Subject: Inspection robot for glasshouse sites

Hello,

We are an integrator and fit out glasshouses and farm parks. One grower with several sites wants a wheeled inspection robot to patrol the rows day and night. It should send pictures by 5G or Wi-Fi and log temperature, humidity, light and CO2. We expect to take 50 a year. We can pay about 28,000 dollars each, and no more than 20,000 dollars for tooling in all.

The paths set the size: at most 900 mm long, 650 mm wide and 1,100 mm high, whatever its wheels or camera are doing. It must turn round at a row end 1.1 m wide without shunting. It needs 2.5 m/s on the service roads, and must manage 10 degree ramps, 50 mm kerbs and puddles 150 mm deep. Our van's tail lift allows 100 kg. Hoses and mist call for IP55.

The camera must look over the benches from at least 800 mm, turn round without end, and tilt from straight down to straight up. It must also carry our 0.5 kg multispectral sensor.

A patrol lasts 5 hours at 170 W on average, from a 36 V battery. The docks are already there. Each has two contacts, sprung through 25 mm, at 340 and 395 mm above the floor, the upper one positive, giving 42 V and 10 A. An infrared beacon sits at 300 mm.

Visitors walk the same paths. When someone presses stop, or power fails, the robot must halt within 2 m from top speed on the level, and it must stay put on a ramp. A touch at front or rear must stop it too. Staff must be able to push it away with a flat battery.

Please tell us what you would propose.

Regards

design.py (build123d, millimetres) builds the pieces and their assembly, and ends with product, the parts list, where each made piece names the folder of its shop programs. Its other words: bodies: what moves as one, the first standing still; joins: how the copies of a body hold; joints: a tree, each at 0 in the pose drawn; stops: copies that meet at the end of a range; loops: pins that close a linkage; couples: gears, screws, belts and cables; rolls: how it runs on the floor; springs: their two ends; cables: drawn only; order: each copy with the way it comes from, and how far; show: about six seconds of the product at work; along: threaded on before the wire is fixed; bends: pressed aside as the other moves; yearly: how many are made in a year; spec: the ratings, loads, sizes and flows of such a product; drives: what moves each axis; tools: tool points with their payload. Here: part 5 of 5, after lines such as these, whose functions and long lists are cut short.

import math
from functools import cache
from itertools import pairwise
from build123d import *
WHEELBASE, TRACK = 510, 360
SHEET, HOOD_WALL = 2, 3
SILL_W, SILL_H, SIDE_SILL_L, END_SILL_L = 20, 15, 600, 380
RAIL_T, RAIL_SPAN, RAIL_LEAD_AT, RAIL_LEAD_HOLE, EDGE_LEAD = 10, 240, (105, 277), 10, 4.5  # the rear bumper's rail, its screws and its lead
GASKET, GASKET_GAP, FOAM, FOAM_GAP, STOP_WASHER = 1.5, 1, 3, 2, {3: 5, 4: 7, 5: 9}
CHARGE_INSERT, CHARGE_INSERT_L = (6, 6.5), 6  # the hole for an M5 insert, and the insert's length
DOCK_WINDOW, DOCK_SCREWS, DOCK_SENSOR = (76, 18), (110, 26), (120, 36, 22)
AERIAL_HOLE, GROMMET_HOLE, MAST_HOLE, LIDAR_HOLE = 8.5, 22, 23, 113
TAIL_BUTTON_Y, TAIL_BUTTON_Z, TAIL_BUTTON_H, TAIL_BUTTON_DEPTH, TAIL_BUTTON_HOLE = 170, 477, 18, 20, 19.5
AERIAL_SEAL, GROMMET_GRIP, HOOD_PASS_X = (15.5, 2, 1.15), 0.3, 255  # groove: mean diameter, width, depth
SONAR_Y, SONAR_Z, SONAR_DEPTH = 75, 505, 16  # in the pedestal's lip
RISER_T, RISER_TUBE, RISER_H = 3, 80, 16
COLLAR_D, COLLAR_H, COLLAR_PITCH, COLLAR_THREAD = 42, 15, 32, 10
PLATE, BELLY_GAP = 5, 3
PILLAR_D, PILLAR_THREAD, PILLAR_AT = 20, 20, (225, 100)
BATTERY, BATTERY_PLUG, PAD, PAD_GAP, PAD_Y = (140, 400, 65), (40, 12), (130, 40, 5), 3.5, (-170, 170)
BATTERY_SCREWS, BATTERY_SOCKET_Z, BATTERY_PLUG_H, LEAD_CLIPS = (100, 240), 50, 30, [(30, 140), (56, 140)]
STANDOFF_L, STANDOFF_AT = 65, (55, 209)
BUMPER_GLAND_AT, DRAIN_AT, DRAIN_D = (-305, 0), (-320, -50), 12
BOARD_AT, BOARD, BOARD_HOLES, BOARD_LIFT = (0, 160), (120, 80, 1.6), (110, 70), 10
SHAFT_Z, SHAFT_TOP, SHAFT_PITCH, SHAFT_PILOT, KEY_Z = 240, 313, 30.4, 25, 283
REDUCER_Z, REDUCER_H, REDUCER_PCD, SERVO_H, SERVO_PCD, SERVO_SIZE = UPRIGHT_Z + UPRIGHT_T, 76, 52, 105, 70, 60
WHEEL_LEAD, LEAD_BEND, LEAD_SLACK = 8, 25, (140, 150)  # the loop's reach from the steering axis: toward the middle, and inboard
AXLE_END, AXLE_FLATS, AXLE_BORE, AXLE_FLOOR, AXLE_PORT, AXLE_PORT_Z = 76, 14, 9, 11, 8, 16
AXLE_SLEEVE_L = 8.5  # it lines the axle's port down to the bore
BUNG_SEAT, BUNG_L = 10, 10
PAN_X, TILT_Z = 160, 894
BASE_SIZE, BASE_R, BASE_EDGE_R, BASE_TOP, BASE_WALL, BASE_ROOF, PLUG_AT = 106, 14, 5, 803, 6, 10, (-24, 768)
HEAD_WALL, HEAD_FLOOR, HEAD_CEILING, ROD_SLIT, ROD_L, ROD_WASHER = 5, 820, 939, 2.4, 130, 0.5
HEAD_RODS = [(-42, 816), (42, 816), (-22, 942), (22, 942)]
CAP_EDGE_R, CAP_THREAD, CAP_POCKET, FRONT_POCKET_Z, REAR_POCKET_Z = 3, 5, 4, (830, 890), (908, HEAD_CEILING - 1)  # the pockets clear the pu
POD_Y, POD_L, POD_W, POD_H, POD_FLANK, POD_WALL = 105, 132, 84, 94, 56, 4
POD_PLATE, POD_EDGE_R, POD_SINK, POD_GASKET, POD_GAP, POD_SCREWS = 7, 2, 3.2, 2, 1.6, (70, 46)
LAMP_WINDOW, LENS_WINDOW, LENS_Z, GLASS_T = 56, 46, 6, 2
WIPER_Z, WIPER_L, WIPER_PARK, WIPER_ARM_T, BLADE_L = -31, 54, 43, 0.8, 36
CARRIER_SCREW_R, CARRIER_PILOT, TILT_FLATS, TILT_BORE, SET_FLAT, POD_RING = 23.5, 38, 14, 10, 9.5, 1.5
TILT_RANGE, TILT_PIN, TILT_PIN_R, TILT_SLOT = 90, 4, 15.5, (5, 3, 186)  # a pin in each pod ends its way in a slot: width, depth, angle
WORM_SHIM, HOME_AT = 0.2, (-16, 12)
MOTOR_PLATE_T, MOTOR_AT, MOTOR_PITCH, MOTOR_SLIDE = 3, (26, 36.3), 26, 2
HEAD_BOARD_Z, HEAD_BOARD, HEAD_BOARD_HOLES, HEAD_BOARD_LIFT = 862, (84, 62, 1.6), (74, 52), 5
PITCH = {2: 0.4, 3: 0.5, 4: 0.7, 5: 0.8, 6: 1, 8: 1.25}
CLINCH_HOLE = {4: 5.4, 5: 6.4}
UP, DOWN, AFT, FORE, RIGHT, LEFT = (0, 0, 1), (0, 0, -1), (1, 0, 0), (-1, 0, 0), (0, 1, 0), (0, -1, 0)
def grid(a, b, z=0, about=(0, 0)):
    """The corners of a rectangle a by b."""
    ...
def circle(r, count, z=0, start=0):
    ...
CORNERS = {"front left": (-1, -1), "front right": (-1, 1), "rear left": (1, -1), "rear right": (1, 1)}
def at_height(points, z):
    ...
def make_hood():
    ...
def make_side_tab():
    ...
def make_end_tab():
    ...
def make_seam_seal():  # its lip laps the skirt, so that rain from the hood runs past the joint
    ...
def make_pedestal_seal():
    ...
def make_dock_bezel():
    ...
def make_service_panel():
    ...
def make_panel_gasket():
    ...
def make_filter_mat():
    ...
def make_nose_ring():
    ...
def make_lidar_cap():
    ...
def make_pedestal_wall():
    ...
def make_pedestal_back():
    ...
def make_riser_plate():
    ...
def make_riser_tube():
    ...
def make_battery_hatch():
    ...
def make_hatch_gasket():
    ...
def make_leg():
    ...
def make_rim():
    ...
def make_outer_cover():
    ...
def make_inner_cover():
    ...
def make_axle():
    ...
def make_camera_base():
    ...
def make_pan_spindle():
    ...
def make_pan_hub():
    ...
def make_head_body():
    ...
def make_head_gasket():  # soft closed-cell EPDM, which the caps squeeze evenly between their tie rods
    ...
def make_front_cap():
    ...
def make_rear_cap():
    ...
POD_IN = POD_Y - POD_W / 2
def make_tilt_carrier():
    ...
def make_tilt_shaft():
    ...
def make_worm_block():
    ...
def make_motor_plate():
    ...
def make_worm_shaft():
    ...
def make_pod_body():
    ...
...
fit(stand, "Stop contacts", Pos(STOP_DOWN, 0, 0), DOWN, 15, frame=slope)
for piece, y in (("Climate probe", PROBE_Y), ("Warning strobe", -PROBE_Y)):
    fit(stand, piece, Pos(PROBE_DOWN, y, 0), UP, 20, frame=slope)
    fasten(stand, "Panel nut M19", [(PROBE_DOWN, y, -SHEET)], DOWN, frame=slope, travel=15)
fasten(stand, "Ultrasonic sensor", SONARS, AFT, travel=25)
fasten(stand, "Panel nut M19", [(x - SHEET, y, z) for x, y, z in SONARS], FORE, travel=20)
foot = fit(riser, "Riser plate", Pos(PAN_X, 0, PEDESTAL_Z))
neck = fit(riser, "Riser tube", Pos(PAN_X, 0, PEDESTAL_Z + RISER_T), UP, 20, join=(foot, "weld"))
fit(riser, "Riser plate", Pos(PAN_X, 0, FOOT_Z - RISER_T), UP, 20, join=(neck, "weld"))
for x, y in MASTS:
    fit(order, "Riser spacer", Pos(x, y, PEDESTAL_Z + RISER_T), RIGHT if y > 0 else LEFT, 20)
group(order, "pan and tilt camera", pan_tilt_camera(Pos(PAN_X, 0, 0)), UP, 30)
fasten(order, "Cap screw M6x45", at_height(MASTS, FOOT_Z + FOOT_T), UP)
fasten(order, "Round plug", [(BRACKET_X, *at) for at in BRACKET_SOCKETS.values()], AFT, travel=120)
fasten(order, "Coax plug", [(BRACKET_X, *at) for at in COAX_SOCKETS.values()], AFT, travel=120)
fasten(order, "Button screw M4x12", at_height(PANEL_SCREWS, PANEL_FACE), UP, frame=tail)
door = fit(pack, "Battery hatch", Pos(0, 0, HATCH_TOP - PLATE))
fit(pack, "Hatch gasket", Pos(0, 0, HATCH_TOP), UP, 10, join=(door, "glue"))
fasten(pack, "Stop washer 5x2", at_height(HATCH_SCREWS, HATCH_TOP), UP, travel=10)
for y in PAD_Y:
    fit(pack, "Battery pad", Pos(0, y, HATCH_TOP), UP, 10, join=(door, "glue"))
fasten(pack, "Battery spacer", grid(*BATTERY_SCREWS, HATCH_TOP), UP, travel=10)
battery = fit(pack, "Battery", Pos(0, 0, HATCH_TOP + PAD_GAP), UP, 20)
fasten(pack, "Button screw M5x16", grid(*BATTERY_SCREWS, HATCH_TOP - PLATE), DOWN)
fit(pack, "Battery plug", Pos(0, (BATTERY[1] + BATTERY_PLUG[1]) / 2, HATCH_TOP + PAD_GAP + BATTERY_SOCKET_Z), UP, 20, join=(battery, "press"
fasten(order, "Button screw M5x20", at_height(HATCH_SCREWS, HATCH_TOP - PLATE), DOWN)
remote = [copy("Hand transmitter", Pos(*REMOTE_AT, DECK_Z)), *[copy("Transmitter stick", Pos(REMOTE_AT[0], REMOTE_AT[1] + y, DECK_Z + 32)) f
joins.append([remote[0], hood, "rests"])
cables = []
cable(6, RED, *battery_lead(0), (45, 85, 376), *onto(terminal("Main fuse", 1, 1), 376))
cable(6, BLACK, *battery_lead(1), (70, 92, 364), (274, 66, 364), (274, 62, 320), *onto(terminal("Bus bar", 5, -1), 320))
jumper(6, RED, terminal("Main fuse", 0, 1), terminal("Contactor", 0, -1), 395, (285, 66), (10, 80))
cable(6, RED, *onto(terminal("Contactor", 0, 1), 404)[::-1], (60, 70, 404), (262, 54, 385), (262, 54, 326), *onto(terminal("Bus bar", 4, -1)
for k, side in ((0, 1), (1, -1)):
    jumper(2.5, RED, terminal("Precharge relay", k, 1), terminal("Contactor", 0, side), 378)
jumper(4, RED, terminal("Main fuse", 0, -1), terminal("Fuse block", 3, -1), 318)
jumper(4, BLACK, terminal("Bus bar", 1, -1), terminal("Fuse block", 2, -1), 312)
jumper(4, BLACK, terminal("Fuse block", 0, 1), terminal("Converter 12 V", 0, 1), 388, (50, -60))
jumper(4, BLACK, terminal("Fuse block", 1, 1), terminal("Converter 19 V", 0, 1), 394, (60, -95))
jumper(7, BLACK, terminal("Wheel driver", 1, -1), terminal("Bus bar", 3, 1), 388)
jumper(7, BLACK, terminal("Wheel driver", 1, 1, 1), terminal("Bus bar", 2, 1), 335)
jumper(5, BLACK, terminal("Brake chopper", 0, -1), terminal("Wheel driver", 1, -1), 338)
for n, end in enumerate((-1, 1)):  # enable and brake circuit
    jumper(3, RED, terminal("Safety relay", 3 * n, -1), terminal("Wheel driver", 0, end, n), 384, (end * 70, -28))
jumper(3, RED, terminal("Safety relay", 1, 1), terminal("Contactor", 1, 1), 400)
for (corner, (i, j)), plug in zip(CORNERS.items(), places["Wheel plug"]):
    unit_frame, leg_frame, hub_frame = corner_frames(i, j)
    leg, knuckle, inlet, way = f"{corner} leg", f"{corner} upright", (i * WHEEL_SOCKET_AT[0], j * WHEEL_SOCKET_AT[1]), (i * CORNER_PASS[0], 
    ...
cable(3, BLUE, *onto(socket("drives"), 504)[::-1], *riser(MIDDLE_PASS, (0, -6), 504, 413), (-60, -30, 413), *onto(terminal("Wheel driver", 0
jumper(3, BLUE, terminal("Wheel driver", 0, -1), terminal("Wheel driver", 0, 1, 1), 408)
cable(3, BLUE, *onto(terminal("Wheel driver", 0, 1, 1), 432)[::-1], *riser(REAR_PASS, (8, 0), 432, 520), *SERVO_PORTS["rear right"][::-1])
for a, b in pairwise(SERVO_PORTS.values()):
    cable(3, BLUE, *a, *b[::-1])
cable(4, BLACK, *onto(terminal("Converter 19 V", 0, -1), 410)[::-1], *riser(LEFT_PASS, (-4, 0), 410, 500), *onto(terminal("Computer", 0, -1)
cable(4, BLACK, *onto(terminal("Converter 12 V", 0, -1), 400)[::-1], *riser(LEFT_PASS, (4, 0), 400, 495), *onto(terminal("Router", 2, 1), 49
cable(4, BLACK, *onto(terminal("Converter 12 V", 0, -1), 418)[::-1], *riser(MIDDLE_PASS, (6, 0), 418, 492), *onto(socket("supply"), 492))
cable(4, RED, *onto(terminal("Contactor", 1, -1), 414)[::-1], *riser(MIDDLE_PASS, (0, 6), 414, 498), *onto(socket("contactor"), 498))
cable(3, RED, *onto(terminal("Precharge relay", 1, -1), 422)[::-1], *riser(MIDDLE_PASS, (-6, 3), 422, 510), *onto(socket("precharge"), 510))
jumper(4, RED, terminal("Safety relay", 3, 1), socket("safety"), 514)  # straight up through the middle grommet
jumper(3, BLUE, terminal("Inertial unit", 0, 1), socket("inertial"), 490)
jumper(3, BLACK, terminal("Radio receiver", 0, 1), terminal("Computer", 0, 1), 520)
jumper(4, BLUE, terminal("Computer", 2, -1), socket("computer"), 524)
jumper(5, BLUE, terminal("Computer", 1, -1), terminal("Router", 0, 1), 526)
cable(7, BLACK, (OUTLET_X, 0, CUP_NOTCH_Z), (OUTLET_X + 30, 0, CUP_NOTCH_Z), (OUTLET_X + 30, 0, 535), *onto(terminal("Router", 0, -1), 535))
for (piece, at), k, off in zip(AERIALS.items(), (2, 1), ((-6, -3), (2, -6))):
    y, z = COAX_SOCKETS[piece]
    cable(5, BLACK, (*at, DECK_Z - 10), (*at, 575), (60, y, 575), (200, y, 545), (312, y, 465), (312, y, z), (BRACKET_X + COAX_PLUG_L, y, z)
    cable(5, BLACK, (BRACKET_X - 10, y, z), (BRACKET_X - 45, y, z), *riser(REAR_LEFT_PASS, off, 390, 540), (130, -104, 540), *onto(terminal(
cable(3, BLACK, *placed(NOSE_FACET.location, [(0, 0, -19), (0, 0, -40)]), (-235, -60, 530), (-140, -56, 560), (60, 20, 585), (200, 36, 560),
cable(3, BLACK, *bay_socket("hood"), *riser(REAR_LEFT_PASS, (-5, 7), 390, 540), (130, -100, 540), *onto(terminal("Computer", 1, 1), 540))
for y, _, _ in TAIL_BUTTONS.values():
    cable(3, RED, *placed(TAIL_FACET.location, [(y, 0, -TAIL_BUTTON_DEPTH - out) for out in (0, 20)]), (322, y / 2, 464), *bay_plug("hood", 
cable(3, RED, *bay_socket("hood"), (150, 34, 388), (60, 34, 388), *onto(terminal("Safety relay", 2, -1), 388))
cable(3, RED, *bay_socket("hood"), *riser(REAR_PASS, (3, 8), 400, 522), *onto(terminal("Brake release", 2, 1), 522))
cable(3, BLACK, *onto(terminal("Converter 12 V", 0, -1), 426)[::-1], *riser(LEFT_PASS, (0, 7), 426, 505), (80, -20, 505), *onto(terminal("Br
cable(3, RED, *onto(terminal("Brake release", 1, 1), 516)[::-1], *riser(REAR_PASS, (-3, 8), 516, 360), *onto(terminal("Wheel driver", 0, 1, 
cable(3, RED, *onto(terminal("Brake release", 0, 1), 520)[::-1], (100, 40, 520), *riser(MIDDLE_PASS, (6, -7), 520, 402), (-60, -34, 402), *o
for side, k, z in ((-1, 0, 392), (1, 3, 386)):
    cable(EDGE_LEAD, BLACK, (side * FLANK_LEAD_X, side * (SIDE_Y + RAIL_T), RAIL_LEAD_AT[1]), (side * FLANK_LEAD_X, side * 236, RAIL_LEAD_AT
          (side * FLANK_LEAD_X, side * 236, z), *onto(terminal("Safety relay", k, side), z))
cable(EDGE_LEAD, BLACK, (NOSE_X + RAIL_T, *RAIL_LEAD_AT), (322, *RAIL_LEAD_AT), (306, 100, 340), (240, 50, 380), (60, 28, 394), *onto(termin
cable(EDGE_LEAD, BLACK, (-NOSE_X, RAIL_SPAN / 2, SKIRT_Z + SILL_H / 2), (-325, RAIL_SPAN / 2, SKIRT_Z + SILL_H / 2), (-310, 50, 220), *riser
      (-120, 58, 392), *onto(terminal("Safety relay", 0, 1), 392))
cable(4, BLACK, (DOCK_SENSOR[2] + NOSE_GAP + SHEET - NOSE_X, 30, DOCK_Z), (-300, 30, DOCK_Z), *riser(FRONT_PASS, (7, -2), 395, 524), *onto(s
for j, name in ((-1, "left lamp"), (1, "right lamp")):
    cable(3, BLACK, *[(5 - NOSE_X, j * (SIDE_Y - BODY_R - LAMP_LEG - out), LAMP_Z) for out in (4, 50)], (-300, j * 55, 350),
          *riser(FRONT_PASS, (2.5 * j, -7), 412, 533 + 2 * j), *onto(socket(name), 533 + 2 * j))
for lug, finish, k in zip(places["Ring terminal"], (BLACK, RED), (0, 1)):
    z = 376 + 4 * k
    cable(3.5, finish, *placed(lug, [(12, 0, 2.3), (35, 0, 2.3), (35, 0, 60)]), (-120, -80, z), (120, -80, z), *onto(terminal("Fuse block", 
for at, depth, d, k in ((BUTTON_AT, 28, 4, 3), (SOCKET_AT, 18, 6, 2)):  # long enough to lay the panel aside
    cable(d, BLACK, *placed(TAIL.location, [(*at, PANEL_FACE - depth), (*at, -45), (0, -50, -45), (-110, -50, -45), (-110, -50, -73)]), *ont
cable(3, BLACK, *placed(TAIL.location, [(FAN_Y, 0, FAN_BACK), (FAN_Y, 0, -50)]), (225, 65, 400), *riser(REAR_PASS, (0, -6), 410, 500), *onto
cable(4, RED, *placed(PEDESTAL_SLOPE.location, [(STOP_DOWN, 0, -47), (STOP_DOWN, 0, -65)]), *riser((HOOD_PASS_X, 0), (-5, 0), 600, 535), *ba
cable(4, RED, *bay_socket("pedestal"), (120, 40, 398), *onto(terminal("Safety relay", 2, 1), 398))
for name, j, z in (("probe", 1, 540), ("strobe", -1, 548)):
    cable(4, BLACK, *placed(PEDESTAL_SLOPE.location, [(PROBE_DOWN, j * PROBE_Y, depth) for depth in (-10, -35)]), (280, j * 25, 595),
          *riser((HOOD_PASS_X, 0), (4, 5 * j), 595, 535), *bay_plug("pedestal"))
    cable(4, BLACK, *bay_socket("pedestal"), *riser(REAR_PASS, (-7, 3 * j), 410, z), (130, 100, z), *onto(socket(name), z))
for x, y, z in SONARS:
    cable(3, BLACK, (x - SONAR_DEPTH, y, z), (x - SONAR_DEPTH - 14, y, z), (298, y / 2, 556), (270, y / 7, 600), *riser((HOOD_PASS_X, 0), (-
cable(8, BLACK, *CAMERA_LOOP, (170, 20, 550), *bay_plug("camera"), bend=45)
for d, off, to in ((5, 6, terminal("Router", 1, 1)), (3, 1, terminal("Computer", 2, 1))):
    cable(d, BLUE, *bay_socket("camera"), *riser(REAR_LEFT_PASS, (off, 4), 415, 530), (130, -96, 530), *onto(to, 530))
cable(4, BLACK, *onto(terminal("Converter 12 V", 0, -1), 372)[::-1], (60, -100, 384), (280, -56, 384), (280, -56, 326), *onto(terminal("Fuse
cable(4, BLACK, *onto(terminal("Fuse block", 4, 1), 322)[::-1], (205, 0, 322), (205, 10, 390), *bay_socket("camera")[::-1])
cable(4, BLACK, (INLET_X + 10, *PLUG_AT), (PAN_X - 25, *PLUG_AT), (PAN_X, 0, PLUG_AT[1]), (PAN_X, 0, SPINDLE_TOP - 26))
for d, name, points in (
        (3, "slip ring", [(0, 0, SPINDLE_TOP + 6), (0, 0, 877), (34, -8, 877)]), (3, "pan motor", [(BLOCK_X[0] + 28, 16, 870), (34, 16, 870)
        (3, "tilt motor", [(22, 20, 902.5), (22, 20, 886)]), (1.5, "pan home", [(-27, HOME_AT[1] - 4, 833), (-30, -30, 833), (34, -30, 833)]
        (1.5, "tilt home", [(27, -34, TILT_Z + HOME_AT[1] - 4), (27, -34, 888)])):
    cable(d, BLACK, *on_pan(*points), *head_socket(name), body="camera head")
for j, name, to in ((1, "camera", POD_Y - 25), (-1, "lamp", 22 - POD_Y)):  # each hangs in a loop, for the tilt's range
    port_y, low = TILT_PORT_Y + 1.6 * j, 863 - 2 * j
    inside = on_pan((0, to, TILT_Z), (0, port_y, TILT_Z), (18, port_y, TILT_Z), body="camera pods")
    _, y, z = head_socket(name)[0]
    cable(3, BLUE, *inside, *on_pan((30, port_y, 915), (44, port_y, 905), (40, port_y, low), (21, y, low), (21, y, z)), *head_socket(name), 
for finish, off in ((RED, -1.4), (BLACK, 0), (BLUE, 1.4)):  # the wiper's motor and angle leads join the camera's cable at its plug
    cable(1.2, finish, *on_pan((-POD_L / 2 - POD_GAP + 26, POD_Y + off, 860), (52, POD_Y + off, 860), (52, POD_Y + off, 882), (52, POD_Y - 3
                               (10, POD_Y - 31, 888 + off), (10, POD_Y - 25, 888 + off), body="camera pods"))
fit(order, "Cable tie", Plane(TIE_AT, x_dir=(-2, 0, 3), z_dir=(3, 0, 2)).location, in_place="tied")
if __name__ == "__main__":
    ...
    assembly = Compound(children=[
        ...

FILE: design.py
        *[at * make_dock_bezel() for at in places["Dock bezel"]],  # Dock bezel
        *[at * make_panel_gasket() for at in places["Panel gasket"]],  # Panel gasket
        *[at * make_ring(4.2, STOP_WASHER[4], 1.2) for at in places["Stop washer 4x1.2"]],  # Stop washer 4x1.2
        *[at * make_service_panel() for at in places["Service panel"]],  # Service panel
        *[at * make_filter_mat() for at in places["Filter mat"]],  # Filter mat
        *[at * make_ring(4.2, STOP_WASHER[4], 2) for at in places["Stop washer 4x2"]],  # Stop washer 4x2
        *[at * make_fan() for at in places["Fan"]],  # Fan
        *[at * make_panel_fitting(22, 3, 28) for at in places["Power button"]],  # Power button
        *[at * make_panel_fitting(24, 9, 18) for at in places["Charging socket"]],  # Charging socket
        *[at * make_leg() for at in places["Leg"]],  # Leg
        *[at * make_p_clip(6) for at in places["Cable clip"]],  # Cable clip
        *[at * make_p_clip(WHEEL_LEAD) for at in places["Lead clip"]],  # Lead clip
        *[at * make_rim() for at in places["Rim"]],  # Rim
        *[at * make_magnet_ring() for at in places["Magnet ring"]],  # Magnet ring
        *[at * make_outer_cover() for at in places["Outer cover"]],  # Outer cover
        *[at * make_hub_outer_ring(15, 32) for at in places["Bearing 6002 outer ring"]],  # Bearing 6002 outer ring
        *[at * make_hub_inner_ring(15, 32) for at in places["Bearing 6002 inner ring"]],  # Bearing 6002 inner ring
        *[at * make_ring(42.1, 50, 5) for at in places["Encoder ring"]],  # Encoder ring
        *[at * make_o_ring(124, 1) for at in places["Cover O-ring"]],  # Cover O-ring
        *[at * make_axle() for at in places["Axle"]],  # Axle
        *[at * make_ring(AXLE_PORT - 0.8, AXLE_PORT + 0.2, AXLE_SLEEVE_L) for at in places["Axle sleeve"]],  # Axle sleeve
        *[at * make_ring(WHEEL_LEAD, BUNG_SEAT + 0.5, BUNG_L) for at in places["Axle bung"]],  # Axle bung
        *[at * make_stator_key() for at in places["Stator key"]],  # Stator key
        *[at * make_stator_core() for at in places["Stator core"]],  # Stator core
        *[at * make_stator_winding() for at in places["Stator winding"]],  # Stator winding
        *[at * make_encoder_head() for at in places["Encoder head"]],  # Encoder head
        *[at * make_brake_body() for at in places["Brake body"]],  # Brake body
        *[at * make_brake_disc() for at in places["Brake disc"]],  # Brake disc
        *[at * make_inner_cover() for at in places["Inner cover"]],  # Inner cover
        *[at * make_shaft_seal(20, 32) for at in places["Hub seal"]],  # Hub seal
        *[at * make_hub_outer_ring(20, 37) for at in places["Bearing 6904 outer ring"]],  # Bearing 6904 outer ring
        *[at * make_hub_inner_ring(20, 37) for at in places["Bearing 6904 inner ring"]],  # Bearing 6904 inner ring
        *[at * make_tyre() for at in places["Tyre"]],  # Tyre
        *[at * make_ring(17, 24, 1.3) for at in places["Axle washer"]],  # Axle washer
        *[at * make_hood() for at in places["Hood"]],  # Hood
        *[at * make_seam_seal() for at in places["Seam seal"]],  # Seam seal
        *[at * make_side_tab() for at in places["Side tab"]],  # Side tab
        *[at * make_end_tab() for at in places["End tab"]],  # End tab
        *[at * make_nose_ring() for at in places["Nose ring"]],  # Nose ring
        *[at * make_speaker() for at in places["Speaker"]],  # Speaker
        *[at * make_lidar_cap() for at in places["Lidar cap"]],  # Lidar cap
        *[at * make_aerial() for at in places["Aerial"]],  # Aerial
        *[at * make_aerial() for at in places["Wi-Fi aerial"]],  # Wi-Fi aerial
        *[at * make_panel_fitting(22, TAIL_BUTTON_H, TAIL_BUTTON_DEPTH) for at in places["Release button"]],  # Release button
        *[at * make_panel_fitting(22, TAIL_BUTTON_H, TAIL_BUTTON_DEPTH) for at in places["Reset button"]],  # Reset button
        *[at * make_o_ring(14, 1.5) for at in places["Aerial O-ring"]],  # Aerial O-ring
        *[at * make_ring(4.2, 12, 2) for at in places["Sealing washer"]],  # Sealing washer
        *[at * make_ring(8.4, 24, 2) for at in places["Aerial washer"]],  # Aerial washer
        *[at * make_grommet(GROMMET_HOLE + 2 * GROMMET_GRIP, HOOD_WALL, 8 - 2 * GROMMET_GRIP) for at in places["Deck grommet"]],  # Deck grommet
        *[at * make_pedestal_seal() for at in places["Pedestal seal"]],  # Pedestal seal
        *[at * make_pedestal_wall() for at in places["Pedestal wall"]],  # Pedestal wall
        *[at * make_pedestal_back() for at in places["Pedestal back"]],  # Pedestal back
        *[at * make_stop_button() for at in places["Stop button"]],  # Stop button
        *[at * make_stop_head() for at in places["Stop button head"]],  # Stop button head
        *[at * make_stop_contacts() for at in places["Stop contacts"]],  # Stop contacts
        *[at * make_panel_fitting(26, 38, 10) for at in places["Climate probe"]],  # Climate probe
        *[at * make_panel_fitting(30, 14, 10) for at in places["Warning strobe"]],  # Warning strobe
        *[at * make_panel_fitting(24, 3, SONAR_DEPTH) for at in places["Ultrasonic sensor"]],  # Ultrasonic sensor
        *[at * make_riser_plate() for at in places["Riser plate"]],  # Riser plate
        *[at * make_riser_tube() for at in places["Riser tube"]],  # Riser tube
        *[at * make_ring(6.4, 12, RISER_H) for at in places["Riser spacer"]],  # Riser spacer
        *[at * make_camera_base() for at in places["Camera base"]],  # Camera base
        *[at * make_o_ring(128, 2) for at in places["Foot O-ring"]],  # Foot O-ring
        *[at * make_round_socket() for at in places["Round socket"]],  # Round socket
        *[at * make_flange_socket() for at in places["Flange socket"]],  # Flange socket
        *[at * make_o_ring(19, 1.5) for at in places["Socket O-ring"]],  # Socket O-ring
        *[at * make_vent() for at in places["Camera vent"]],  # Camera vent
        *[at * make_o_ring(43, 2) for at in places["Spindle O-ring"]],  # Spindle O-ring
        *[at * make_pan_spindle() for at in places["Pan spindle"]],  # Pan spindle
        *[at * make_o_ring(47, 2) for at in places["Pan O-ring"]],  # Pan O-ring
        *[at * make_slip_ring_case() for at in places["Slip ring case"]],  # Slip ring case
        *[at * make_slip_ring_rotor() for at in places["Slip ring rotor"]],  # Slip ring rotor
        *[at * make_head_body() for at in places["Head body"]],  # Head body
        *[at * make_worm_block() for at in places["Worm block"]],  # Worm block
        *[at * make_flanged_outer_ring() for at in places["Bearing F685 outer ring"]],  # Bearing F685 outer ring
        *[at * make_inner_ring(5, 11, 5) for at in places["Bearing F685 inner ring"]],  # Bearing F685 inner ring
        *[at * make_worm() for at in places["Worm"]],  # Worm
        *[at * make_ring(5.05, 7, WORM_SHIM) for at in places["Worm shim"]],  # Worm shim
        *[at * make_worm_shaft() for at in places["Worm shaft"]],  # Worm shaft
        *[at * make_home_sensor() for at in places["Home sensor"]],  # Home sensor
        *[at * make_motor_plate() for at in places["Motor plate"]],  # Motor plate
        *[at * make_pulley(20) for at in places["Pulley 20"]],  # Pulley 20
        *[at * make_pan_hub() for at in places["Pan hub"]],  # Pan hub
        *[at * make_outer_ring(20, 32, 7) for at in places["Bearing 6804 outer ring"]],  # Bearing 6804 outer ring
        *[at * make_inner_ring(20, 32, 7) for at in places["Bearing 6804 inner ring"]],  # Bearing 6804 inner ring
        *[at * make_ring(20.1, 23.6, 6) for at in places["Spacer ring"]],  # Spacer ring
        *[at * make_worm_wheel() for at in places["Worm wheel"]],  # Worm wheel
        *[at * make_magnet() for at in places["Home magnet"]],  # Home magnet
        *[at * make_circlip(19, 24, 1.2) for at in places["Circlip 20"]],  # Circlip 20
        *[at * make_stepper_case() for at in places["Stepper case"]],  # Stepper case
        *[at * make_stepper_shaft() for at in places["Stepper shaft"]],  # Stepper shaft
        *[at * make_pulley(16) for at in places["Pulley 16"]],  # Pulley 16
        *[at * make_belt() for at in places["Timing belt"]],  # Timing belt
        *[at * make_tilt_carrier() for at in places["Tilt carrier"]],  # Tilt carrier
        *[at * make_o_ring(19.6, 2) for at in places["Tilt O-ring"]],  # Tilt O-ring
        *[at * make_o_ring(38, 1.5) for at in places["Carrier O-ring"]],  # Carrier O-ring
        *[at * make_tilt_shaft() for at in places["Tilt shaft"]],  # Tilt shaft
        *[at * make_port_sleeve() for at in places["Port sleeve"]],  # Port sleeve
        *[at * make_front_cap() for at in places["Front cap"]],  # Front cap
        *[at * make_tie_rod() for at in places["Tie rod"]],  # Tie rod
        *[at * make_ring(3.2, 7, ROD_WASHER) for at in places["Rod washer"]],  # Rod washer
        *[at * make_head_gasket() for at in places["Head gasket"]],  # Head gasket
        *[at * make_rear_cap() for at in places["Rear cap"]],  # Rear cap
        *[at * make_board_standoff(5) for at in places["Board standoff M3x5"]],  # Board standoff M3x5
        *[at * make_head_board() for at in places["Head board"]],  # Head board
        *[at * make_pod_body() for at in places["Pod body"]],  # Pod body
        *[at * make_dowel(TILT_PIN, 8) for at in places["Tilt stop pin"]],  # Tilt stop pin
        *[at * make_ring(16.2, 19.9, POD_RING) for at in places["Pod sealing ring"]],  # Pod sealing ring
        *[at * make_infrared_lamp() for at in places["Infrared lamp"]],  # Infrared lamp
        *[at * make_pod_gasket() for at in places["Pod gasket"]],  # Pod gasket
        *[at * make_ring(3.2, STOP_WASHER[3], 1.6) for at in places["Stop washer 3x1.6"]],  # Stop washer 3x1.6
        *[at * make_lamp_face() for at in places["Lamp face"]],  # Lamp face
        *[at * make_glass(LAMP_WINDOW) for at in places["Lamp glass"]],  # Lamp glass
        *[at * make_pod_back() for at in places["Pod back"]],  # Pod back
        *[at * make_zoom_camera() for at in places["Zoom camera"]],  # Zoom camera
        *[at * make_camera_face() for at in places["Camera face"]],  # Camera face
        *[at * make_glass(LENS_WINDOW) for at in places["Camera glass"]],  # Camera glass
        *[at * make_wiper_motor() for at in places["Wiper motor"]],  # Wiper motor
        *[at * make_wiper_shaft() for at in places["Wiper motor shaft"]],  # Wiper motor shaft
        *[at * make_wiper_hub() for at in places["Wiper hub"]],  # Wiper hub
        *[at * make_wiper_arm() for at in places["Wiper arm"]],  # Wiper arm
        *[at * make_wiper_blade() for at in places["Wiper blade"]],  # Wiper blade
        *[at * make_round_plug() for at in places["Round plug"]],  # Round plug
        *[at * make_plug_boot() for at in places["Plug boot"]],  # Plug boot
        *[at * make_battery_hatch() for at in places["Battery hatch"]],  # Battery hatch
        *[at * make_hatch_gasket() for at in places["Hatch gasket"]],  # Hatch gasket
        *[at * make_ring(5.2, STOP_WASHER[5], 2) for at in places["Stop washer 5x2"]],  # Stop washer 5x2
        *[at * make_battery() for at in places["Battery"]],  # Battery
        *[at * make_ring(5.2, 10, PAD_GAP) for at in places["Battery spacer"]],  # Battery spacer
        *[at * make_battery_plug() for at in places["Battery plug"]],  # Battery plug
        *[at * make_transmitter() for at in places["Hand transmitter"]],  # Hand transmitter
        *[at * make_transmitter_stick() for at in places["Transmitter stick"]],  # Transmitter stick
        *[at * make_cable_tie() for at in places["Cable tie"]],  # Cable tie
        *[at * make_clinch_nut(5, 8.7, CLINCH_HOLE[5]) for at in places["Clinch nut M5"]],  # Clinch nut M5
        *[at * make_nut(16, 19, 2.8) for at in places["Gland nut"]],  # Gland nut
        *[at * make_nut(20, 24, 3) for at in places["Socket nut"]],  # Socket nut
        *[at * make_nut(12.7, 16, 2.4) for at in places["Coax nut"]],  # Coax nut
        *[at * make_set_screw(6, 10) for at in places["Set screw M6x10"]],  # Set screw M6x10

        *[at * make_cap_screw(2, 4) for at in places["Cap screw M2x4"]],  # Cap screw M2x4
        *[at * make_button_screw(4, 8) for at in places["Button screw M4x8"]],  # Button screw M4x8
        *[at * make_bearing_nut() for at in places["Bearing nut"]],  # Bearing nut
        *[at * make_cap_screw(5, 16) for at in places["Cap screw M5x16"]],  # Cap screw M5x16
        *[at * make_cap_screw(6, 20) for at in places["Cap screw M6x20"]],  # Cap screw M6x20
        *[at * make_shoulder_screw(30) for at in places["Shoulder screw 8x30"]],  # Shoulder screw 8x30
        *[at * make_shoulder_screw(25) for at in places["Shoulder screw 8x25"]],  # Shoulder screw 8x25
        *[at * make_button_screw(6, 16) for at in places["Button screw M6x16"]],  # Button screw M6x16
        *[at * make_button_screw(6, 25) for at in places["Button screw M6x25"]],  # Button screw M6x25
        *[at * make_flat_screw(5, 16) for at in places["Flat screw M5x16"]],  # Flat screw M5x16
        *[at * make_cap_screw(4, 8) for at in places["Cap screw M4x8"]],  # Cap screw M4x8
        *[at * make_flat_screw(6, 20) for at in places["Flat screw M6x20"]],  # Flat screw M6x20
        *[at * make_lidar_screw() for at in places["Lidar screw"]],  # Lidar screw
        *[at * make_cap_screw(3, 6) for at in places["Cap screw M3x6"]],  # Cap screw M3x6
        *[at * make_cap_screw(6, 30) for at in places["Cap screw M6x30"]],  # Cap screw M6x30
        *[at * make_cap_screw(5, 25) for at in places["Cap screw M5x25"]],  # Cap screw M5x25
        *[at * make_flat_screw(4, 20) for at in places["Flat screw M4x20"]],  # Flat screw M4x20
        *[at * make_lock_nut(4, 7, 3.2, 1.8) for at in places["Lock nut M4"]],  # Lock nut M4
        *[at * make_button_screw(5, 8) for at in places["Button screw M5x8"]],  # Button screw M5x8
        *[at * make_button_screw(3, 12) for at in places["Button screw M3x12"]],  # Button screw M3x12
        *[at * make_rivet_nut() for at in places["Rivet nut M4"]],  # Rivet nut M4
        *[at * make_button_screw(4, 25) for at in places["Button screw M4x25"]],  # Button screw M4x25
        *[at * make_nut(19, 22, 2.5) for at in places["Panel nut M19"]],  # Panel nut M19
        *[at * make_button_screw(4, 12) for at in places["Button screw M4x12"]],  # Button screw M4x12
        *[at * make_button_screw(4, 10) for at in places["Button screw M4x10"]],  # Button screw M4x10
        *[at * make_nut(16, 24, 8) for at in places["Axle nut"]],  # Axle nut
        *[at * make_clinch_nut(4, 7.9, CLINCH_HOLE[4]) for at in places["Clinch nut M4"]],  # Clinch nut M4
        *[at * make_tapping_screw() for at in places["Tapping screw"]],  # Tapping screw
        *[at * make_nut(8, 13, 4) for at in places["Aerial nut"]],  # Aerial nut
        *[at * make_nut(22, 26, 2.5) for at in places["Panel nut M22"]],  # Panel nut M22
        *[at * make_cap_screw(4, 14) for at in places["Cap screw M4x14"]],  # Cap screw M4x14
        *[at * make_set_screw(3, 4) for at in places["Set screw M3x4"]],  # Set screw M3x4
        *[at * make_cap_screw(3, 8) for at in places["Cap screw M3x8"]],  # Cap screw M3x8
        *[at * make_flat_screw(4, 14) for at in places["Flat screw M4x14"]],  # Flat screw M4x14
        *[at * make_set_screw(4, 5) for at in places["Set screw M4x5"]],  # Set screw M4x5
        *[at * make_flat_screw(4, 12) for at in places["Flat screw M4x12"]],  # Flat screw M4x12
        *[at * make_flat_screw(3, 14) for at in places["Flat screw M3x14"]],  # Flat screw M3x14
        *[at * make_cap_screw(3, 5) for at in places["Cap screw M3x5"]],  # Cap screw M3x5
        *[at * make_lock_nut(3, 5.5, 2.4, 1.6) for at in places["Lock nut M3"]],  # Lock nut M3
        *[at * make_nut(16, 19, 2.5) for at in places["Lock nut M16"]],  # Lock nut M16
        *[at * make_cap_screw(3, 16) for at in places["Cap screw M3x16"]],  # Cap screw M3x16
        *[at * make_cap_screw(3, 12) for at in places["Cap screw M3x12"]],  # Cap screw M3x12
        *[at * make_cap_screw(6, 45) for at in places["Cap screw M6x45"]],  # Cap screw M6x45
        *[at * make_button_screw(5, 20) for at in places["Button screw M5x20"]],  # Button screw M5x20
        *[at * make_button_screw(5, 16) for at in places["Button screw M5x16"]],  # Button screw M5x16
    ])


def made(name, material, finish, **more):
    return {name: {"folder": name.lower().replace(" ", "_"), "material": material, "finish": finish, **more}}


def bought(names, what, material, finish, grams, threads=(), **more):
    return {name: {"bought": what, "material": material, "finish": finish, "grams": grams, **({"threads": list(threads)} if threads else {}), **more} for name in names.split(" | ")}


def thread(d, pitch, start, way, length, male=False):
    return {"male": male, "d": d, "pitch": pitch, "from": list(start), "to": [a + b * length for a, b in zip(start, way)]}


def tapped_at(points, d, way, length):
    return [thread(d, PITCH[d], p, way, length) for p in points]


def standoff_threads(length):
    return [thread(3, 0.5, (0, 0, 0), DOWN, 4, True), thread(3, 0.5, (0, 0, length), DOWN, min(6, length - 0.8))]


ALU, SHEET_ALU, STEEL, SHAFT_STEEL = "aluminium 6061-T6", "aluminium 5052-H32", "mild steel S235", "alloy steel 42CrMo4"
CAMERA_GREY, HUB_BLACK, PEDESTAL_BLACK = "#d9dbdc paint", "#1b1b20 paint", "#0e1026 paint"
STANDARDS = {"Cap": "ISO4762", "Button": "ISO7380", "Flat": "ISO10642", "Set": "ISO4026"}
SERVO, REDUCER = "integrated CAN servo motor, 60 mm, 36 V 400 W, 1.27 N m, 3000 rpm, multi-turn absolute encoder without a battery", "planetary reducer, 60 mm, 10:1, 14 mm keyed shaft"
DAMPER, BRAKE = "oil damper, 135 mm open between 8 mm eyes, 24 mm stroke", "spring-applied brake 88 x 16, 8 N m, 24 V 12 W to release and 3 W to hold"
STEPPER, STATOR = "hybrid stepper motor, 35 mm frame, 28 long, 1.5 A, 1.5 mH, 0.125 N m", "wound hub motor stator 96 x 26, 27 slots, 36 V 500 W, Hall sensors"
STOP, WIPER_DRIVE = "mushroom stop switch for a 22 mm hole, latching, IP65", "micro gear motor 12 mm with feedback potentiometer, 12 V 1 W, 20 rpm, M8 nose with a shaft seal, IP65"
SLIP_RING, REMOTE, PLUG = "capsule slip ring 12.5 mm, 12 ways, 2 A", "hand transmitter, 2.4 GHz, with its own cells", "circular plug M18, 12 poles, IP67, with boot"
TAIL_BUMPER = "foam safety bumper on an aluminium rail, with an 8k2 end resistor and 25 mm of travel, made to the contour"
FLANK_BUMPER = TAIL_BUMPER + ", 620 long, stepped at both ends"

pieces = {
    **made("Hood", "ASA", "#eceff3 paint"),
    **made("Skirt", SHEET_ALU, "#38272a paint"),
    **made("Side sill", ALU, "#38272a paint"), **made("End sill", ALU, "#38272a paint"),
    **made("Side tab", SHEET_ALU, "aluminium"), **made("End tab", SHEET_ALU, "aluminium"),
    **made("Charging block", "acetal (POM)", "black plastic"), **made("Contact strip", "brass C260", "brass"),
    **made("Charging gasket", "foam", "black rubber"), **made("Dock gasket", "foam", "black rubber"),
    **made("Dock bezel", SHEET_ALU, "#4a4238 paint"), **made("Nose ring", "acrylic", "#4b4650 plastic"),
    **made("Service panel", SHEET_ALU, "#38272a paint"), **made("Panel gasket", "foam", "black rubber"),
    **made("Lidar cup", ALU, "black paint"), **made("Lidar plate", ALU, "aluminium"), **made("Lidar cap", "PA12", "#35323f paint"),
    **made("Pedestal wall", "steel DC01", PEDESTAL_BLACK), **made("Pedestal back", "steel DC01", PEDESTAL_BLACK),
    **made("Deck bearer", SHEET_ALU, "aluminium"),
    **made("Riser plate", STEEL, "black paint"), **made("Riser tube", STEEL, "black paint"),
    **made("Belly plate", SHEET_ALU, "dark grey paint"), **made("Cross plate", ALU, "aluminium"), **made("Side plate", SHEET_ALU, "aluminium"),
    **made("Electronics tray", SHEET_ALU, "aluminium"), **made("Power shelf", SHEET_ALU, "aluminium"), **made("Plug bracket", SHEET_ALU, "aluminium"), **made("Battery pad", "foam", "black rubber"),
    **made("Battery hatch", SHEET_ALU, "dark grey paint"), **made("Hatch gasket", "foam", "black rubber"),  # pads and gaskets are of closed-cell EPDM
    **made("Tray pillar", ALU, "aluminium"), **made("Camera mast", ALU, "aluminium"), **made("Lidar post", ALU, "aluminium"),
    **made("Belly wiper", "rubber EPDM", "black rubber"), **made("Wiper ring", SHEET_ALU, "aluminium"),
    **made("Upright", ALU, "aluminium"), **made("Pivot post", ALU, "aluminium"), **made("Suspension arm", ALU, "aluminium"),
    **made("Damper spring", "spring steel", "red paint"), **made("Bearing sleeve", ALU, "aluminium"),
    **made("Steering shaft", SHAFT_STEEL, "blackened steel", threads=[thread(25, 1.5, (0, 0, SHAFT_TOP), DOWN, 10, True)]),
    **made("Leg", "structural steel S355", "black paint"),
    **made("Rim", ALU, "aluminium"), **made("Outer cover", ALU, HUB_BLACK), **made("Inner cover", ALU, HUB_BLACK),
    **made("Axle", SHAFT_STEEL, "zinc steel", threads=[thread(16, 1.5, (0, 0, AXLE_END), DOWN, 14, True)]),
    **made("Camera base", ALU, CAMERA_GREY), **made("Pan spindle", "stainless steel 303", "stainless steel"), **made("Pan hub", ALU, CAMERA_GREY),
    **made("Head body", "aluminium 6063-T6", CAMERA_GREY), **made("Front cap", ALU, CAMERA_GREY, threads=tapped_at(at_height(HEAD_RODS, 0), 3, UP, CAP_THREAD)),
    **made("Rear cap", ALU, CAMERA_GREY), **made("Head gasket", "foam", "#c4c6c8 rubber"),
    **made("Tilt carrier", ALU, CAMERA_GREY),
    **made("Tilt shaft", "stainless steel 303", "stainless steel", threads=[thread(16, 1, (0, 0, j * (POD_IN + 10)), (0, 0, -j), 8, True) for j in (-1, 1)]),
    **made("Worm block", ALU, "aluminium"), **made("Motor plate", SHEET_ALU, "aluminium"), **made("Worm shaft", "stainless steel 303", "stainless steel"),
    **made("Pod body", "aluminium 6063-T6", CAMERA_GREY), **made("Pod gasket", "rubber EPDM", "black rubber"),
    **made("Pod back", ALU, CAMERA_GREY), **made("Lamp face", ALU, CAMERA_GREY), **made("Camera face", ALU, CAMERA_GREY),
    **made("Wiper hub", "stainless steel 303", "dark grey paint"), **made("Wiper arm", "stainless spring steel 301", "dark grey paint"),
    **made("Controller board", "FR4", "green plastic"), **made("Head board", "FR4", "green plastic"),

    **{name: {"bought": f"{STANDARDS[name.split()[0]]} {name.split()[2]}", "finish": "stainless steel"} for name in places if name.split()[0] in STANDARDS and " screw M" in name},
    "Flat screw M4x20": {"bought": "ISO10642 M4x20", "material": "brass", "finish": "brass"},
    **{name: {"bought": f"BEARING {name.split()[1]}"} for name in places if name.startswith("Bearing 68")},
    **bought("Bearing 6002 outer ring | Bearing 6002 inner ring", "ball bearing 6002-2RS C3, 15 x 32 x 9", "bearing steel 100Cr6", "ground steel", 15),
    **bought("Bearing 6904 outer ring | Bearing 6904 inner ring", "ball bearing 6904-2RS C3, 20 x 37 x 9", "bearing steel 100Cr6", "ground steel", 19),
    **{name: {"bought": what} for name, what in {
        "Lidar dowel": "ISO2338 4x10", "Clinch nut M4": "CLINCH M4", "Clinch nut M5": "CLINCH M5", "Lock nut M4": "ISO10511 M4", "Lock nut M3": "ISO10511 M3",
        "Washer M4": "ISO7089 M4", "Wave washer M4": "DIN137 M4", "Tie rod": f"ROD M3x{ROD_L}", "Brass insert": f"INSERT M5x{CHARGE_INSERT_L}", "Home magnet": "MAGNET 3x1",
        "Cover O-ring": "ORING 124x1", "Foot O-ring": "ORING 128x2", "Lidar O-ring": "ORING 102x2", "Spindle O-ring": "ORING 43x2", "Carrier O-ring": "ORING 38x1.5", "Aerial O-ring": "ORING 14x1.5",
        "Socket O-ring": "ORING 19x1.5",
        "Post dowel": "ISO2338 6x20", "Tilt stop pin": "ISO2338 4x8", "Washer M6": "ISO7089 M6", "Rod washer": "NYLON M3",
        "Axle nut": "ISO4035 M16x1.5", "Aerial nut": "ISO4035 M8", "Tapping screw": "TAPPING 3.9x13", "Pan O-ring": "ORING 47x2", "Tilt O-ring": "ORING 19.6x2"}.items()},
    **{name: {"bought": f"spacer washer M{name.split()[2].replace('x', ', ')} thick", "material": "stainless steel", "finish": "stainless steel", "grams": grams}
       for name, grams in {"Stop washer 3x1": 0.09, "Stop washer 3x1.6": 0.15, "Stop washer 4x1.2": 0.23, "Stop washer 4x1.6": 0.3, "Stop washer 4x2": 0.4, "Stop washer 5x1": 0.33, "Stop washer 5x2": 0.7}.items()},
    **bought("Stop pin", "hardened dowel pin 5 x 16, ISO 8734, 60 HRC", "bearing steel 100Cr6", "ground steel", 2.5),
    **bought("Axle washer", "ribbed safety washer 17 x 24 x 1.3", "spring steel", "zinc steel", 2),
    **bought("Axle bung", "rubber cable seal for an 8 mm cable in a 10 mm bore", "rubber EPDM", "black rubber", 0.4),
    **bought("Axle sleeve", "rubber cable sleeve for an 8 mm hole", "silicone", "black rubber", 0.1),
    **bought("Worm shim", "shim washer 5 x 7, 0.1 to 0.3 thick", "steel", "steel", 0.03),
    **bought("Lidar screw", "socket cap screw 1/4-20 x 1/2", "stainless steel", "stainless steel", 6, [thread(6.35, 1.27, (0, 0, 0), DOWN, 12.7, True)]),
    **bought("Shoulder screw 8x25", "shoulder screw 8 x 25, M6, ISO 7379, 12.9", "alloy steel 12.9", "blackened steel", 17, [thread(6, 1, (0, 0, -2.6), DOWN, 8.4, True)]),
    **bought("Shoulder screw 8x30", "shoulder screw 8 x 30, M6, ISO 7379, 12.9", "alloy steel 12.9", "blackened steel", 19, [thread(6, 1, (0, 0, -2.6), DOWN, 8.4, True)]),
    **bought("Flanged bush", "flanged plain bush 8 x 10 x 5.5, flange 15, plastic", "filled pa6 with solid lubricant", "dark grey plastic", 0.37),
    **bought("Taper bearing cup", "taper roller bearing 30205, 25 x 52 x 16.25", "bearing steel 100Cr6", "ground steel", 50),
    **bought("Taper bearing cone", "taper roller bearing 30205, 25 x 52 x 16.25", "bearing steel 100Cr6", "ground steel", 100),
    **bought("Bearing F685 outer ring | Bearing F685 inner ring", "flanged ball bearing F685ZZ, 5 x 11 x 5", "bearing steel 100Cr6", "ground steel", 1),
    **bought("Steering seal", "rotary shaft seal 35 x 52 x 7, type AS, nbr", "rubber NBR", "black rubber", 18),
    **bought("Hub seal", "rotary shaft seal 20 x 32 x 7, type AS, nbr", "rubber NBR", "black rubber", 7),
    **bought("Circlip 20", "external circlip 20 x 1.2, DIN 471", "spring steel", "blackened steel", 1.3),
    **bought("Bearing nut", "bearing lock nut KM5, M25 x 1.5, with locking insert", "steel", "steel", 28, [thread(25, 1.5, (0, 0, 0), UP, 7)]),
    **bought("Shaft plug", "rubber plug for a 19 mm hole", "rubber EPDM", "black rubber", 2),
    **bought("Port sleeve", "rubber cable sleeve for a 9 mm hole", "rubber EPDM", "black rubber", 0.2),
    **bought("Aerial washer", "large washer 8.4 x 24 x 2, ISO 7093", "stainless steel", "stainless steel", 6),
    **bought("Sealing washer", "bonded sealing washer 4.2 x 12, stainless with an EPDM face", "stainless steel", "stainless steel", 1.2),
    **bought("Pod sealing ring", "flat sealing ring 16 x 20 x 1.5, DIN 7603 A, soft aluminium", "aluminium", "aluminium", 0.4),
    **bought("Camera vent", "membrane vent M16 x 1, IP67", "PA6", "light grey plastic", 5, [thread(16, 1, (0, 0, 0), DOWN, BASE_WALL, True)]),
    **bought("Drain valve", "one-way drain valve M12 x 1.5", "PA6", "black plastic", 3, [thread(DRAIN_D, 1.5, (0, 0, 0), DOWN, PLATE, True)]),
    **bought("Battery spacer", "spacer sleeve 5.2 x 10 x 3.5", "stainless steel", "stainless steel", 1.6),
    **bought("Filter mat", "water-repellent filter mat for a 60 mm fan, IP55", "foam", "dark grey rubber", 0.5),
    **bought("Stator key", "parallel key 6 x 6 x 14, DIN 6885 A", "steel C45", "steel", 3.6),
    **bought("Spacer ring", "spacer ring 20 x 23.6 x 6", "steel", "steel", 6),
    **bought("Riser spacer", "spacer sleeve 6.4 x 12 x 16", "brass", "brass", 11),
    **bought("Reducer case", REDUCER, "aluminium", "aluminium", 640, tapped_at(REDUCER_THREADS, 5, UP, 10) + tapped_at(at_height(SERVO_SCREWS, REDUCER_H), 5, DOWN, 12)),
    **bought("Reducer output", REDUCER, "steel", "steel", 220), **bought("Reducer input", REDUCER, "steel", "steel", 140),
    **bought("Servo case", SERVO, "aluminium", "black paint", 1150), **bought("Servo rotor", SERVO, "steel", "steel", 330),
    **bought("Damper body", DAMPER, "aluminium", "black paint", 130, [thread(28, 1.5, (0, 0, 112), DOWN, 24, True)]),
    **bought("Damper rod", DAMPER, "steel", "chrome", 110),
    **bought("Spring collar", "round preload nut M28 x 1.5", "aluminium", "aluminium", 7, [thread(28, 1.5, (0, 0, 0), UP, 4)]),
    **bought("Stator core", STATOR, "electrical steel", "dark steel", 640), **bought("Stator winding", STATOR, "copper", "copper", 330),
    **bought("Magnet ring", "hub motor rotor ring 108 x 28, 30 NdFeB magnets on a steel back", "steel", "nickel", 360),
    **bought("Encoder ring", "magnetic encoder ring 42 x 50, 1024 lines", "ferrite", "black plastic", 10),
    **bought("Encoder head", "magnetic encoder read head, 5 V", "FR4", "green plastic", 4),
    **bought("Brake body", BRAKE, "steel", "zinc steel", 480), **bought("Brake disc", BRAKE, "aluminium", "dark grey paint", 32),
    **bought("Wheel socket", "motor socket M23 on an M20 x 1.5 mount, 3 x 30 A for 2.5 mm2 and 11 signal poles, IP67", "brass", "nickel", 42, [thread(20, 1.5, (0, 0, 0), DOWN, 10, True), thread(23, 1, (0, 0, 5), UP, 9, True)]),
    **bought("Wheel plug", "angled motor plug M23, keyed, 3 x 30 A for 2.5 mm2 and 11 signal poles, IP67", "PA6", "black plastic", 40, [thread(23, 1, (0, 0, 6), UP, 8)]),
    **bought("Socket nut", "hex lock nut M20x1.5, 24 across flats, 3 high", "brass", "nickel", 4.5, [thread(20, 1.5, (0, 0, 0), UP, 3)]),
    **bought("Coax socket", "TNC bulkhead jack, 50 ohm, to 11 GHz", "brass", "nickel", 16, [thread(12.7, 0.907, (0, 0, 0), DOWN, 10, True), thread(11.1, 0.907, (0, 0, 4), UP, 9, True)]),
    **bought("Coax plug", "TNC crimp plug, 50 ohm, to 11 GHz", "brass", "nickel", 14, [thread(11.1, 0.907, (0, 0, 5), UP, 8)]),
    **bought("Coax nut", "hex nut 1/2-28, 16 across flats, 2.4 high", "brass", "nickel", 2, [thread(12.7, 0.907, (0, 0, 0), UP, 2.4)]),
    **bought("Mast collar", "mountable set collar 20 x 42 x 15, two threads in its face", "aluminium", "aluminium", 42,
             [thread(6, 1, (-COLLAR_D / 2, 0, -COLLAR_H / 2), AFT, (COLLAR_D - PILLAR_D) / 2), *tapped_at(circle(COLLAR_PITCH / 2, 2, start=90), 4, DOWN, COLLAR_THREAD)]),
    **bought("Tyre", "solid rubber tyre 8 inch, 200 x 50", "rubber", "black rubber", 850),
    **bought("Cable clip", "P-clip 6 mm, nylon", "PA6", "black plastic", 1.5),
    **bought("Lead clip", "P-clip 8 mm, nylon", "PA6", "black plastic", 1.8),
    **bought("Lead grommet", "sealing grommet IP67 for a 10 mm hole, tight on a 4.5 mm cable", "rubber EPDM", "black rubber", 1),
    **bought("Cable gland", "sealing gland M16 x 1.5, polyamide, 4 to 7 mm cable", "PA6", "black plastic", 6, [thread(16, 1.5, (0, 0, 0), DOWN, 10, True)]),
    **bought("Gland nut", "hex lock nut M16x1.5, 19 across flats, 2.8 high", "brass", "nickel", 3, [thread(16, 1.5, (0, 0, 0), UP, 2.8)]),
    **bought("Lock nut M16", "hex lock nut M16x1, 19 across flats, 2.5 high", "stainless steel", "stainless steel", 2.5, [thread(16, 1, (0, 0, 0), UP, 2.5)]),
    **bought("Panel nut M19", "hex lock nut M19x1, 22 across flats, 2.5 high", "brass", "nickel", 3, [thread(19, 1, (0, 0, 0), UP, 2.5)]),
    **bought("Panel nut M22", "hex lock nut M22x1.5, 26 across flats, 2.5 high", "brass", "nickel", 4, [thread(22, 1.5, (0, 0, 0), UP, 2.5)]),
    **bought("Rivet nut M4", "blind rivet nut M4, flat head", "steel", "zinc steel", 1.4, [thread(4, 0.7, (0, 0, -3), DOWN, 7)]),
    **bought("Tray grommet", "open rubber grommet for a 30 mm hole in 5 mm plate", "rubber EPDM", "black rubber", 4),
    **bought("Ring terminal", "crimped ring lug M4 for 2.5 mm2", "copper", "tin", 0.8),
    **bought("Cable tie", "nylon tie 3.6 mm, its tail uncut", "PA6", "black plastic", 0.4),
    **bought("Deck grommet", "sealing grommet IP67 for a 22 mm hole, tight on an 8 mm cable", "rubber EPDM", "black rubber", 4),
    **bought("Shelf standoff", "hexagon standoff M5 x 65, female both ends", "steel", "zinc steel", 39, [thread(5, 0.8, (0, 0, 0), UP, 14), thread(5, 0.8, (0, 0, STANDOFF_L), DOWN, 14)]),
    **bought("Board standoff M3x5", "hexagon standoff M3 x 5, male and female", "brass", "brass", 1.2, standoff_threads(HEAD_BOARD_LIFT)),
    **bought("Board standoff M3x10", "hexagon standoff M3 x 10, male and female", "brass", "brass", 2.2, standoff_threads(BOARD_LIFT)),
    **bought("Battery", "lithium-ion battery 36 V 26 Ah, 400 x 140 x 65, with protection and thermistor", "ABS", "#2456a8 plastic", 6000, tapped_at(grid(*BATTERY_SCREWS), 5, UP, 10)),
    **bought("Battery plug", "keyed battery plug, 2 poles, 90 A", "PA6", "yellow plastic", 18),
    **bought("Wheel driver", "dual hub servo driver, 24 to 48 V, 2 x 15 A, 30 A peak for 10 s, CAN, with enable and limit inputs and brake outputs", "aluminium", "black paint", 450),
    **bought("Computer", "fanless edge computer, 50 TOPS, CAN and RS-485, 19 V 40 W", "aluminium", "dark grey paint", 1500),
    **bought("Router", "5G and Wi-Fi router, 4 ports with 12 V passive PoE, 12 V 6 W", "steel", "dark grey paint", 380),
    **bought("Inertial unit", "six-axis inertial unit, CAN, 12 V 0.5 W", "aluminium", "red paint", 45),
    **bought("Radio receiver", "2.4 GHz receiver for the hand transmitter, USB, 5 V 0.3 W", "ABS", "black plastic", 18),
    **bought("Contactor", "DC contactor 100 A with a mirror contact, coil 12 V 3 W", "PA6", "black plastic", 190),
    **bought("Precharge relay", "relay with a 22 ohm 25 W resistor, 58 V 5 A, coil 12 V 1 W", "PA6", "black plastic", 60),
    **bought("Safety relay", "configurable two-channel safety relay for a stop button and four 8k2 edges, PL d, with feedback loop, reset, timed muting, limit outputs and 3 NO contacts 6 A, 12 V 2 W",
             "PA6", "yellow plastic", 200),
    **bought("Brake release", "backup brake release unit, 24 V 2 A from its own NiMH pack of 0.8 Ah, with a 12 V trickle charger and fused diode outputs", "ABS", "grey plastic", 330),
    **bought("Brake chopper", "brake chopper with resistor, on at 44 V, 1.5 ohm, 200 W on a metal plate, 1.3 kW for 2 s", "aluminium", "aluminium", 340),
    **bought("Main fuse", "MIDI fuse 80 A 58 V in its holder", "PA6", "black plastic", 45),
    **bought("Fuse block", "fuse and relay box, 58 V, separate ways with blade fuses 4 x 15 A and 1 x 4 A, a relay and two 15 A diodes", "PA6", "black plastic", 90),
    **bought("Bus bar", "fused distribution block with a minus bar, 100 A 58 V, 6 ways", "PA6", "red plastic", 170),
    **bought("Converter 12 V", "isolated DC converter 36 V to 12 V 10 A", "aluminium", "aluminium", 330),
    **bought("Converter 19 V", "isolated DC converter 36 V to 19 V 5 A", "aluminium", "aluminium", 330),
    **bought("Lidar", "16-line lidar, 905 nm, 103 x 72, 12 V 8 W", "aluminium", "#0f2b2e plastic", 830, [thread(6.35, 1.27, (0, 0, 0), UP, 9)]),
    **bought("Docking sensor", "infrared docking sensor, 12 V 1 W", "ABS", "black plastic", 70, tapped_at(grid(*DOCK_SCREWS), 3, DOWN, 8)),
    **bought("Bumper", "rubber safety edge with an 8k2 end resistor, 15 high, 24 deep, made to the contour, self-adhesive", "rubber EPDM", "#2b2b2e rubber", 220),
    **bought("Rear bumper", TAIL_BUMPER, "foam", "#2b2b2e rubber", 110),
    **bought("Bumper rail", TAIL_BUMPER, "aluminium", "black paint", 300, tapped_at([(0, y, SILL_H / 2) for y in (-RAIL_SPAN / 2, RAIL_SPAN / 2)], 6, AFT, RAIL_T)),
    **bought("Flank bumper", FLANK_BUMPER, "foam", "#2b2b2e rubber", 165),
    **bought("Flank rail", FLANK_BUMPER, "aluminium", "black paint", 420, tapped_at([(0, y, SILL_H / 2) for y in (-RAIL_SPAN / 2, RAIL_SPAN / 2)], 6, AFT, RAIL_T)),
    **bought("Corner lamp", "flexible LED lamp strip in opal silicone, 12 V 2 W", "silicone", "white plastic", 25),
    **bought("Seam seal", "self-adhesive EPDM foam angle 4.5 x 7, with a drip lip", "foam", "black rubber", 7),
    **bought("Belly seal", "self-adhesive EPDM foam tape 5 x 4.5", "foam", "black rubber", 9),
    **bought("Pedestal seal", "self-adhesive EPDM foam tape 4 x 3", "foam", "black rubber", 2),
    **bought("Mast seal", "closed-cell EPDM foam sleeve for a 20 mm bar", "foam", "black rubber", 0.7),
    **bought("Lidar seal", "self-adhesive EPDM foam tape 4 x 2.25", "foam", "black rubber", 0.5),
    **bought("Speaker", "splash-proof loudspeaker 50 mm, 8 ohm, 3 W", "steel", "black paint", 32),
    **bought("Aerial", "whip aerial, 4G and 5G, with 50 ohm coax, M8 stud, its foot grooved for an O-ring", "brass", "black paint", 22, [thread(8, 1.25, (0, 0, 0), DOWN, 10, True)]),
    **bought("Wi-Fi aerial", "whip aerial, 2.4 and 5 GHz, with 50 ohm coax, M8 stud, its foot grooved for an O-ring", "brass", "black paint", 22, [thread(8, 1.25, (0, 0, 0), DOWN, 10, True)]),
    **bought("Release button | Reset button", "momentary push switch 19 mm with a raised guard, 36 V 5 A, IP67", "aluminium", "black paint", 22, [thread(19, 1, (0, 0, 0), DOWN, 14, True)]),
    **bought("Ultrasonic sensor", "ultrasonic obstacle sensor for a 19 mm hole, 2.5 m, 120 degrees wide, CAN, 12 V 0.3 W, IP67", "PBT", "black plastic", 14, [thread(19, 1, (0, 0, 0), DOWN, 14, True)]),
    **bought("Fan", "fan 60 x 15, 12 V 1.5 W, IP55", "PBT", "black plastic", 40),
    **bought("Power button", "latching push switch 19 mm, 36 V 5 A, IP67", "stainless steel", "stainless steel", 25, [thread(19, 1, (0, 0, 0), DOWN, 14, True)]),

    **bought("Charging socket", "circular charging socket 19 mm, 42 V 10 A, with cap", "zinc", "nickel", 28, [thread(19, 1, (0, 0, 0), DOWN, 14, True)]),
    **bought("Climate probe", "temperature, humidity, light and CO2 probe, 12 V 0.5 W", "ASA", "white plastic", 40, [thread(19, 1, (0, 0, 0), DOWN, 10, True)]),
    **bought("Warning strobe", "amber flashing lamp for a 19 mm hole, 12 V 2 W, IP67", "PC", "#e8961e plastic", 16, [thread(19, 1, (0, 0, 0), DOWN, 10, True)]),
    **bought("Stop button", STOP, "PA6", "yellow plastic", 14, [thread(22, 1.5, (0, 0, 0), DOWN, 13, True)]),
    **bought("Stop button head", STOP, "PA6", "red plastic", 14),
    **bought("Stop contacts", "contact block 2 NC, 24 V 6 A, for a 22 mm button", "PA6", "grey plastic", 28, [thread(22, 1.5, (0, 0, -9), DOWN, 4)]),
    **bought("Hand transmitter", REMOTE, "ABS", "#c9cacc plastic", 390), **bought("Transmitter stick", REMOTE, "ABS", "dark grey plastic", 10),
    **bought("Stepper case", STEPPER, "steel", "black paint", 126, tapped_at(grid(MOTOR_PITCH, MOTOR_PITCH), 3, DOWN, 4)),
    **bought("Stepper shaft", STEPPER, "stainless steel 303", "ground steel", 6),
    **bought("Pulley 16", "GT2 toothed pulley, 16 teeth, 5 mm bore", "aluminium", "aluminium", 3.5, [thread(3, 0.5, (2.5, 0, PULLEY_SET_Z), AFT, 4)]),
    **bought("Pulley 20", "GT2 toothed pulley, 20 teeth, 5 mm bore", "aluminium", "aluminium", 5.5, [thread(3, 0.5, (2.5, 0, PULLEY_SET_Z), AFT, 5.5)]),
    **bought("Timing belt", "closed GT2 toothed belt 110-2GT-6", "rubber", "black rubber", 1),
    **bought("Worm", "worm, module 1, one start, right hand, pitch diameter 16, 5 mm bore", "steel C45", "steel", 32, [thread(3, 0.5, (0, 6.5, 11.8), LEFT, 4)]),
    **bought("Worm wheel", "worm wheel, module 1, 50 teeth, right hand, 20 mm bore", "phosphor bronze", "bronze", 175, [thread(4, 0.7, (15, 0, 9), FORE, 5)]),
    **bought("Home sensor", "Hall home switch, 3.3 V", "PA6", "black plastic", 2),
    **bought("Slip ring case", SLIP_RING, "PA6", "black plastic", 7), **bought("Slip ring rotor", SLIP_RING, "PA6", "grey plastic", 2),
    **bought("Zoom camera", "network zoom camera block, 1/2.8 inch CMOS, day and night, Ethernet, 12 V 5 W", "aluminium", "#2a2622 paint", 290, tapped_at(MODULE_THREADS, 3, UP, 8)),
    **bought("Infrared lamp", "infrared LED lamp 850 nm, 120 m, 12 V 8 W", "aluminium", "aluminium", 260, tapped_at(MODULE_THREADS, 3, UP, 8)),
    **bought("Camera glass", "window glass 46 x 2", "glass", "clear", 8), **bought("Lamp glass", "window glass 56 x 2", "glass", "clear", 12),
    **bought("Wiper motor", WIPER_DRIVE, "steel", "steel", 12, [thread(8, 0.75, (0, 0, 0), UP, POD_PLATE, True)]), **bought("Wiper motor shaft", WIPER_DRIVE, "steel", "steel", 1),
    **bought("Wiper blade", "wiper blade 36 mm, with a backing strip and a saddle", "rubber EPDM", "black rubber", 0.4),
    **bought("Round socket", "circular socket M16 x 1, 12 poles, IP67", "brass", "nickel", 24, [thread(16, 1, (0, 0, 0), DOWN, 10, True), thread(18, 1, (0, 0, 5), UP, 9, True)]),
    **bought("Flange socket", "circular socket with a square flange, grooved for an O-ring, 12 poles, IP67", "aluminium", "aluminium", 16, [thread(18, 1, (0, 0, 5), UP, 9, True)]),
    **bought("Round plug", PLUG, "brass", "nickel", 45, [thread(18, 1, (0, 0, 6), UP, 8)]), **bought("Plug boot", PLUG, "rubber", "#6b4a22 rubber", 6),
}

STEERS = [f"{name} steer" for name in CORNERS]
SPIN_ANGLE = round(math.degrees(math.atan2(WHEELBASE, TRACK)), 1)  # every wheel tangent to a circle round the robot's middle

product = {
    "name": "Wheeled inspection patrol robot", "yearly": 50,
    "pieces": pieces, "bodies": bodies, "joins": joins, "joints": joints, "loops": loops, "couples": couples, "stops": stops, "springs": springs, "bends": bends,
    "drives": drives, "cables": cables, "order": order,
    "rolls": {"along": [-1, 0, 0], "wheels": tyres},
    "tools": [{"on": "Zoom camera-1", "at": [PAN_X - POD_L / 2, POD_Y, TILT_Z + LENS_Z], "payload_kg": 0.5}],
    "show": [
        {"move": {"roll": 500}, "seconds": 1.5},
        {"move": {"pan": 70, "tilt": -35}, "seconds": 1.2},
        {"move": {"pan": -110, "tilt": 60, "wiper": 2 * WIPER_PARK}, "seconds": 1.8},
        {"move": {"pan": 0, "tilt": 0, "wiper": 0, **{steer: -i * j * SPIN_ANGLE for steer, (i, j) in zip(STEERS, CORNERS.values())}}, "seconds": 1.2},
        {"move": {steer: 90 for steer in STEERS}, "seconds": 1},
        {"move": {steer: 0 for steer in STEERS}, "seconds": 0.8},
        {"move": {"roll": 0}, "seconds": 1.2}],
    "spec": {"size": [800, 596, 940], "grams": 92000, "volts": 36, "watts": 170, "ip": 55, "run_hours": 5},
}
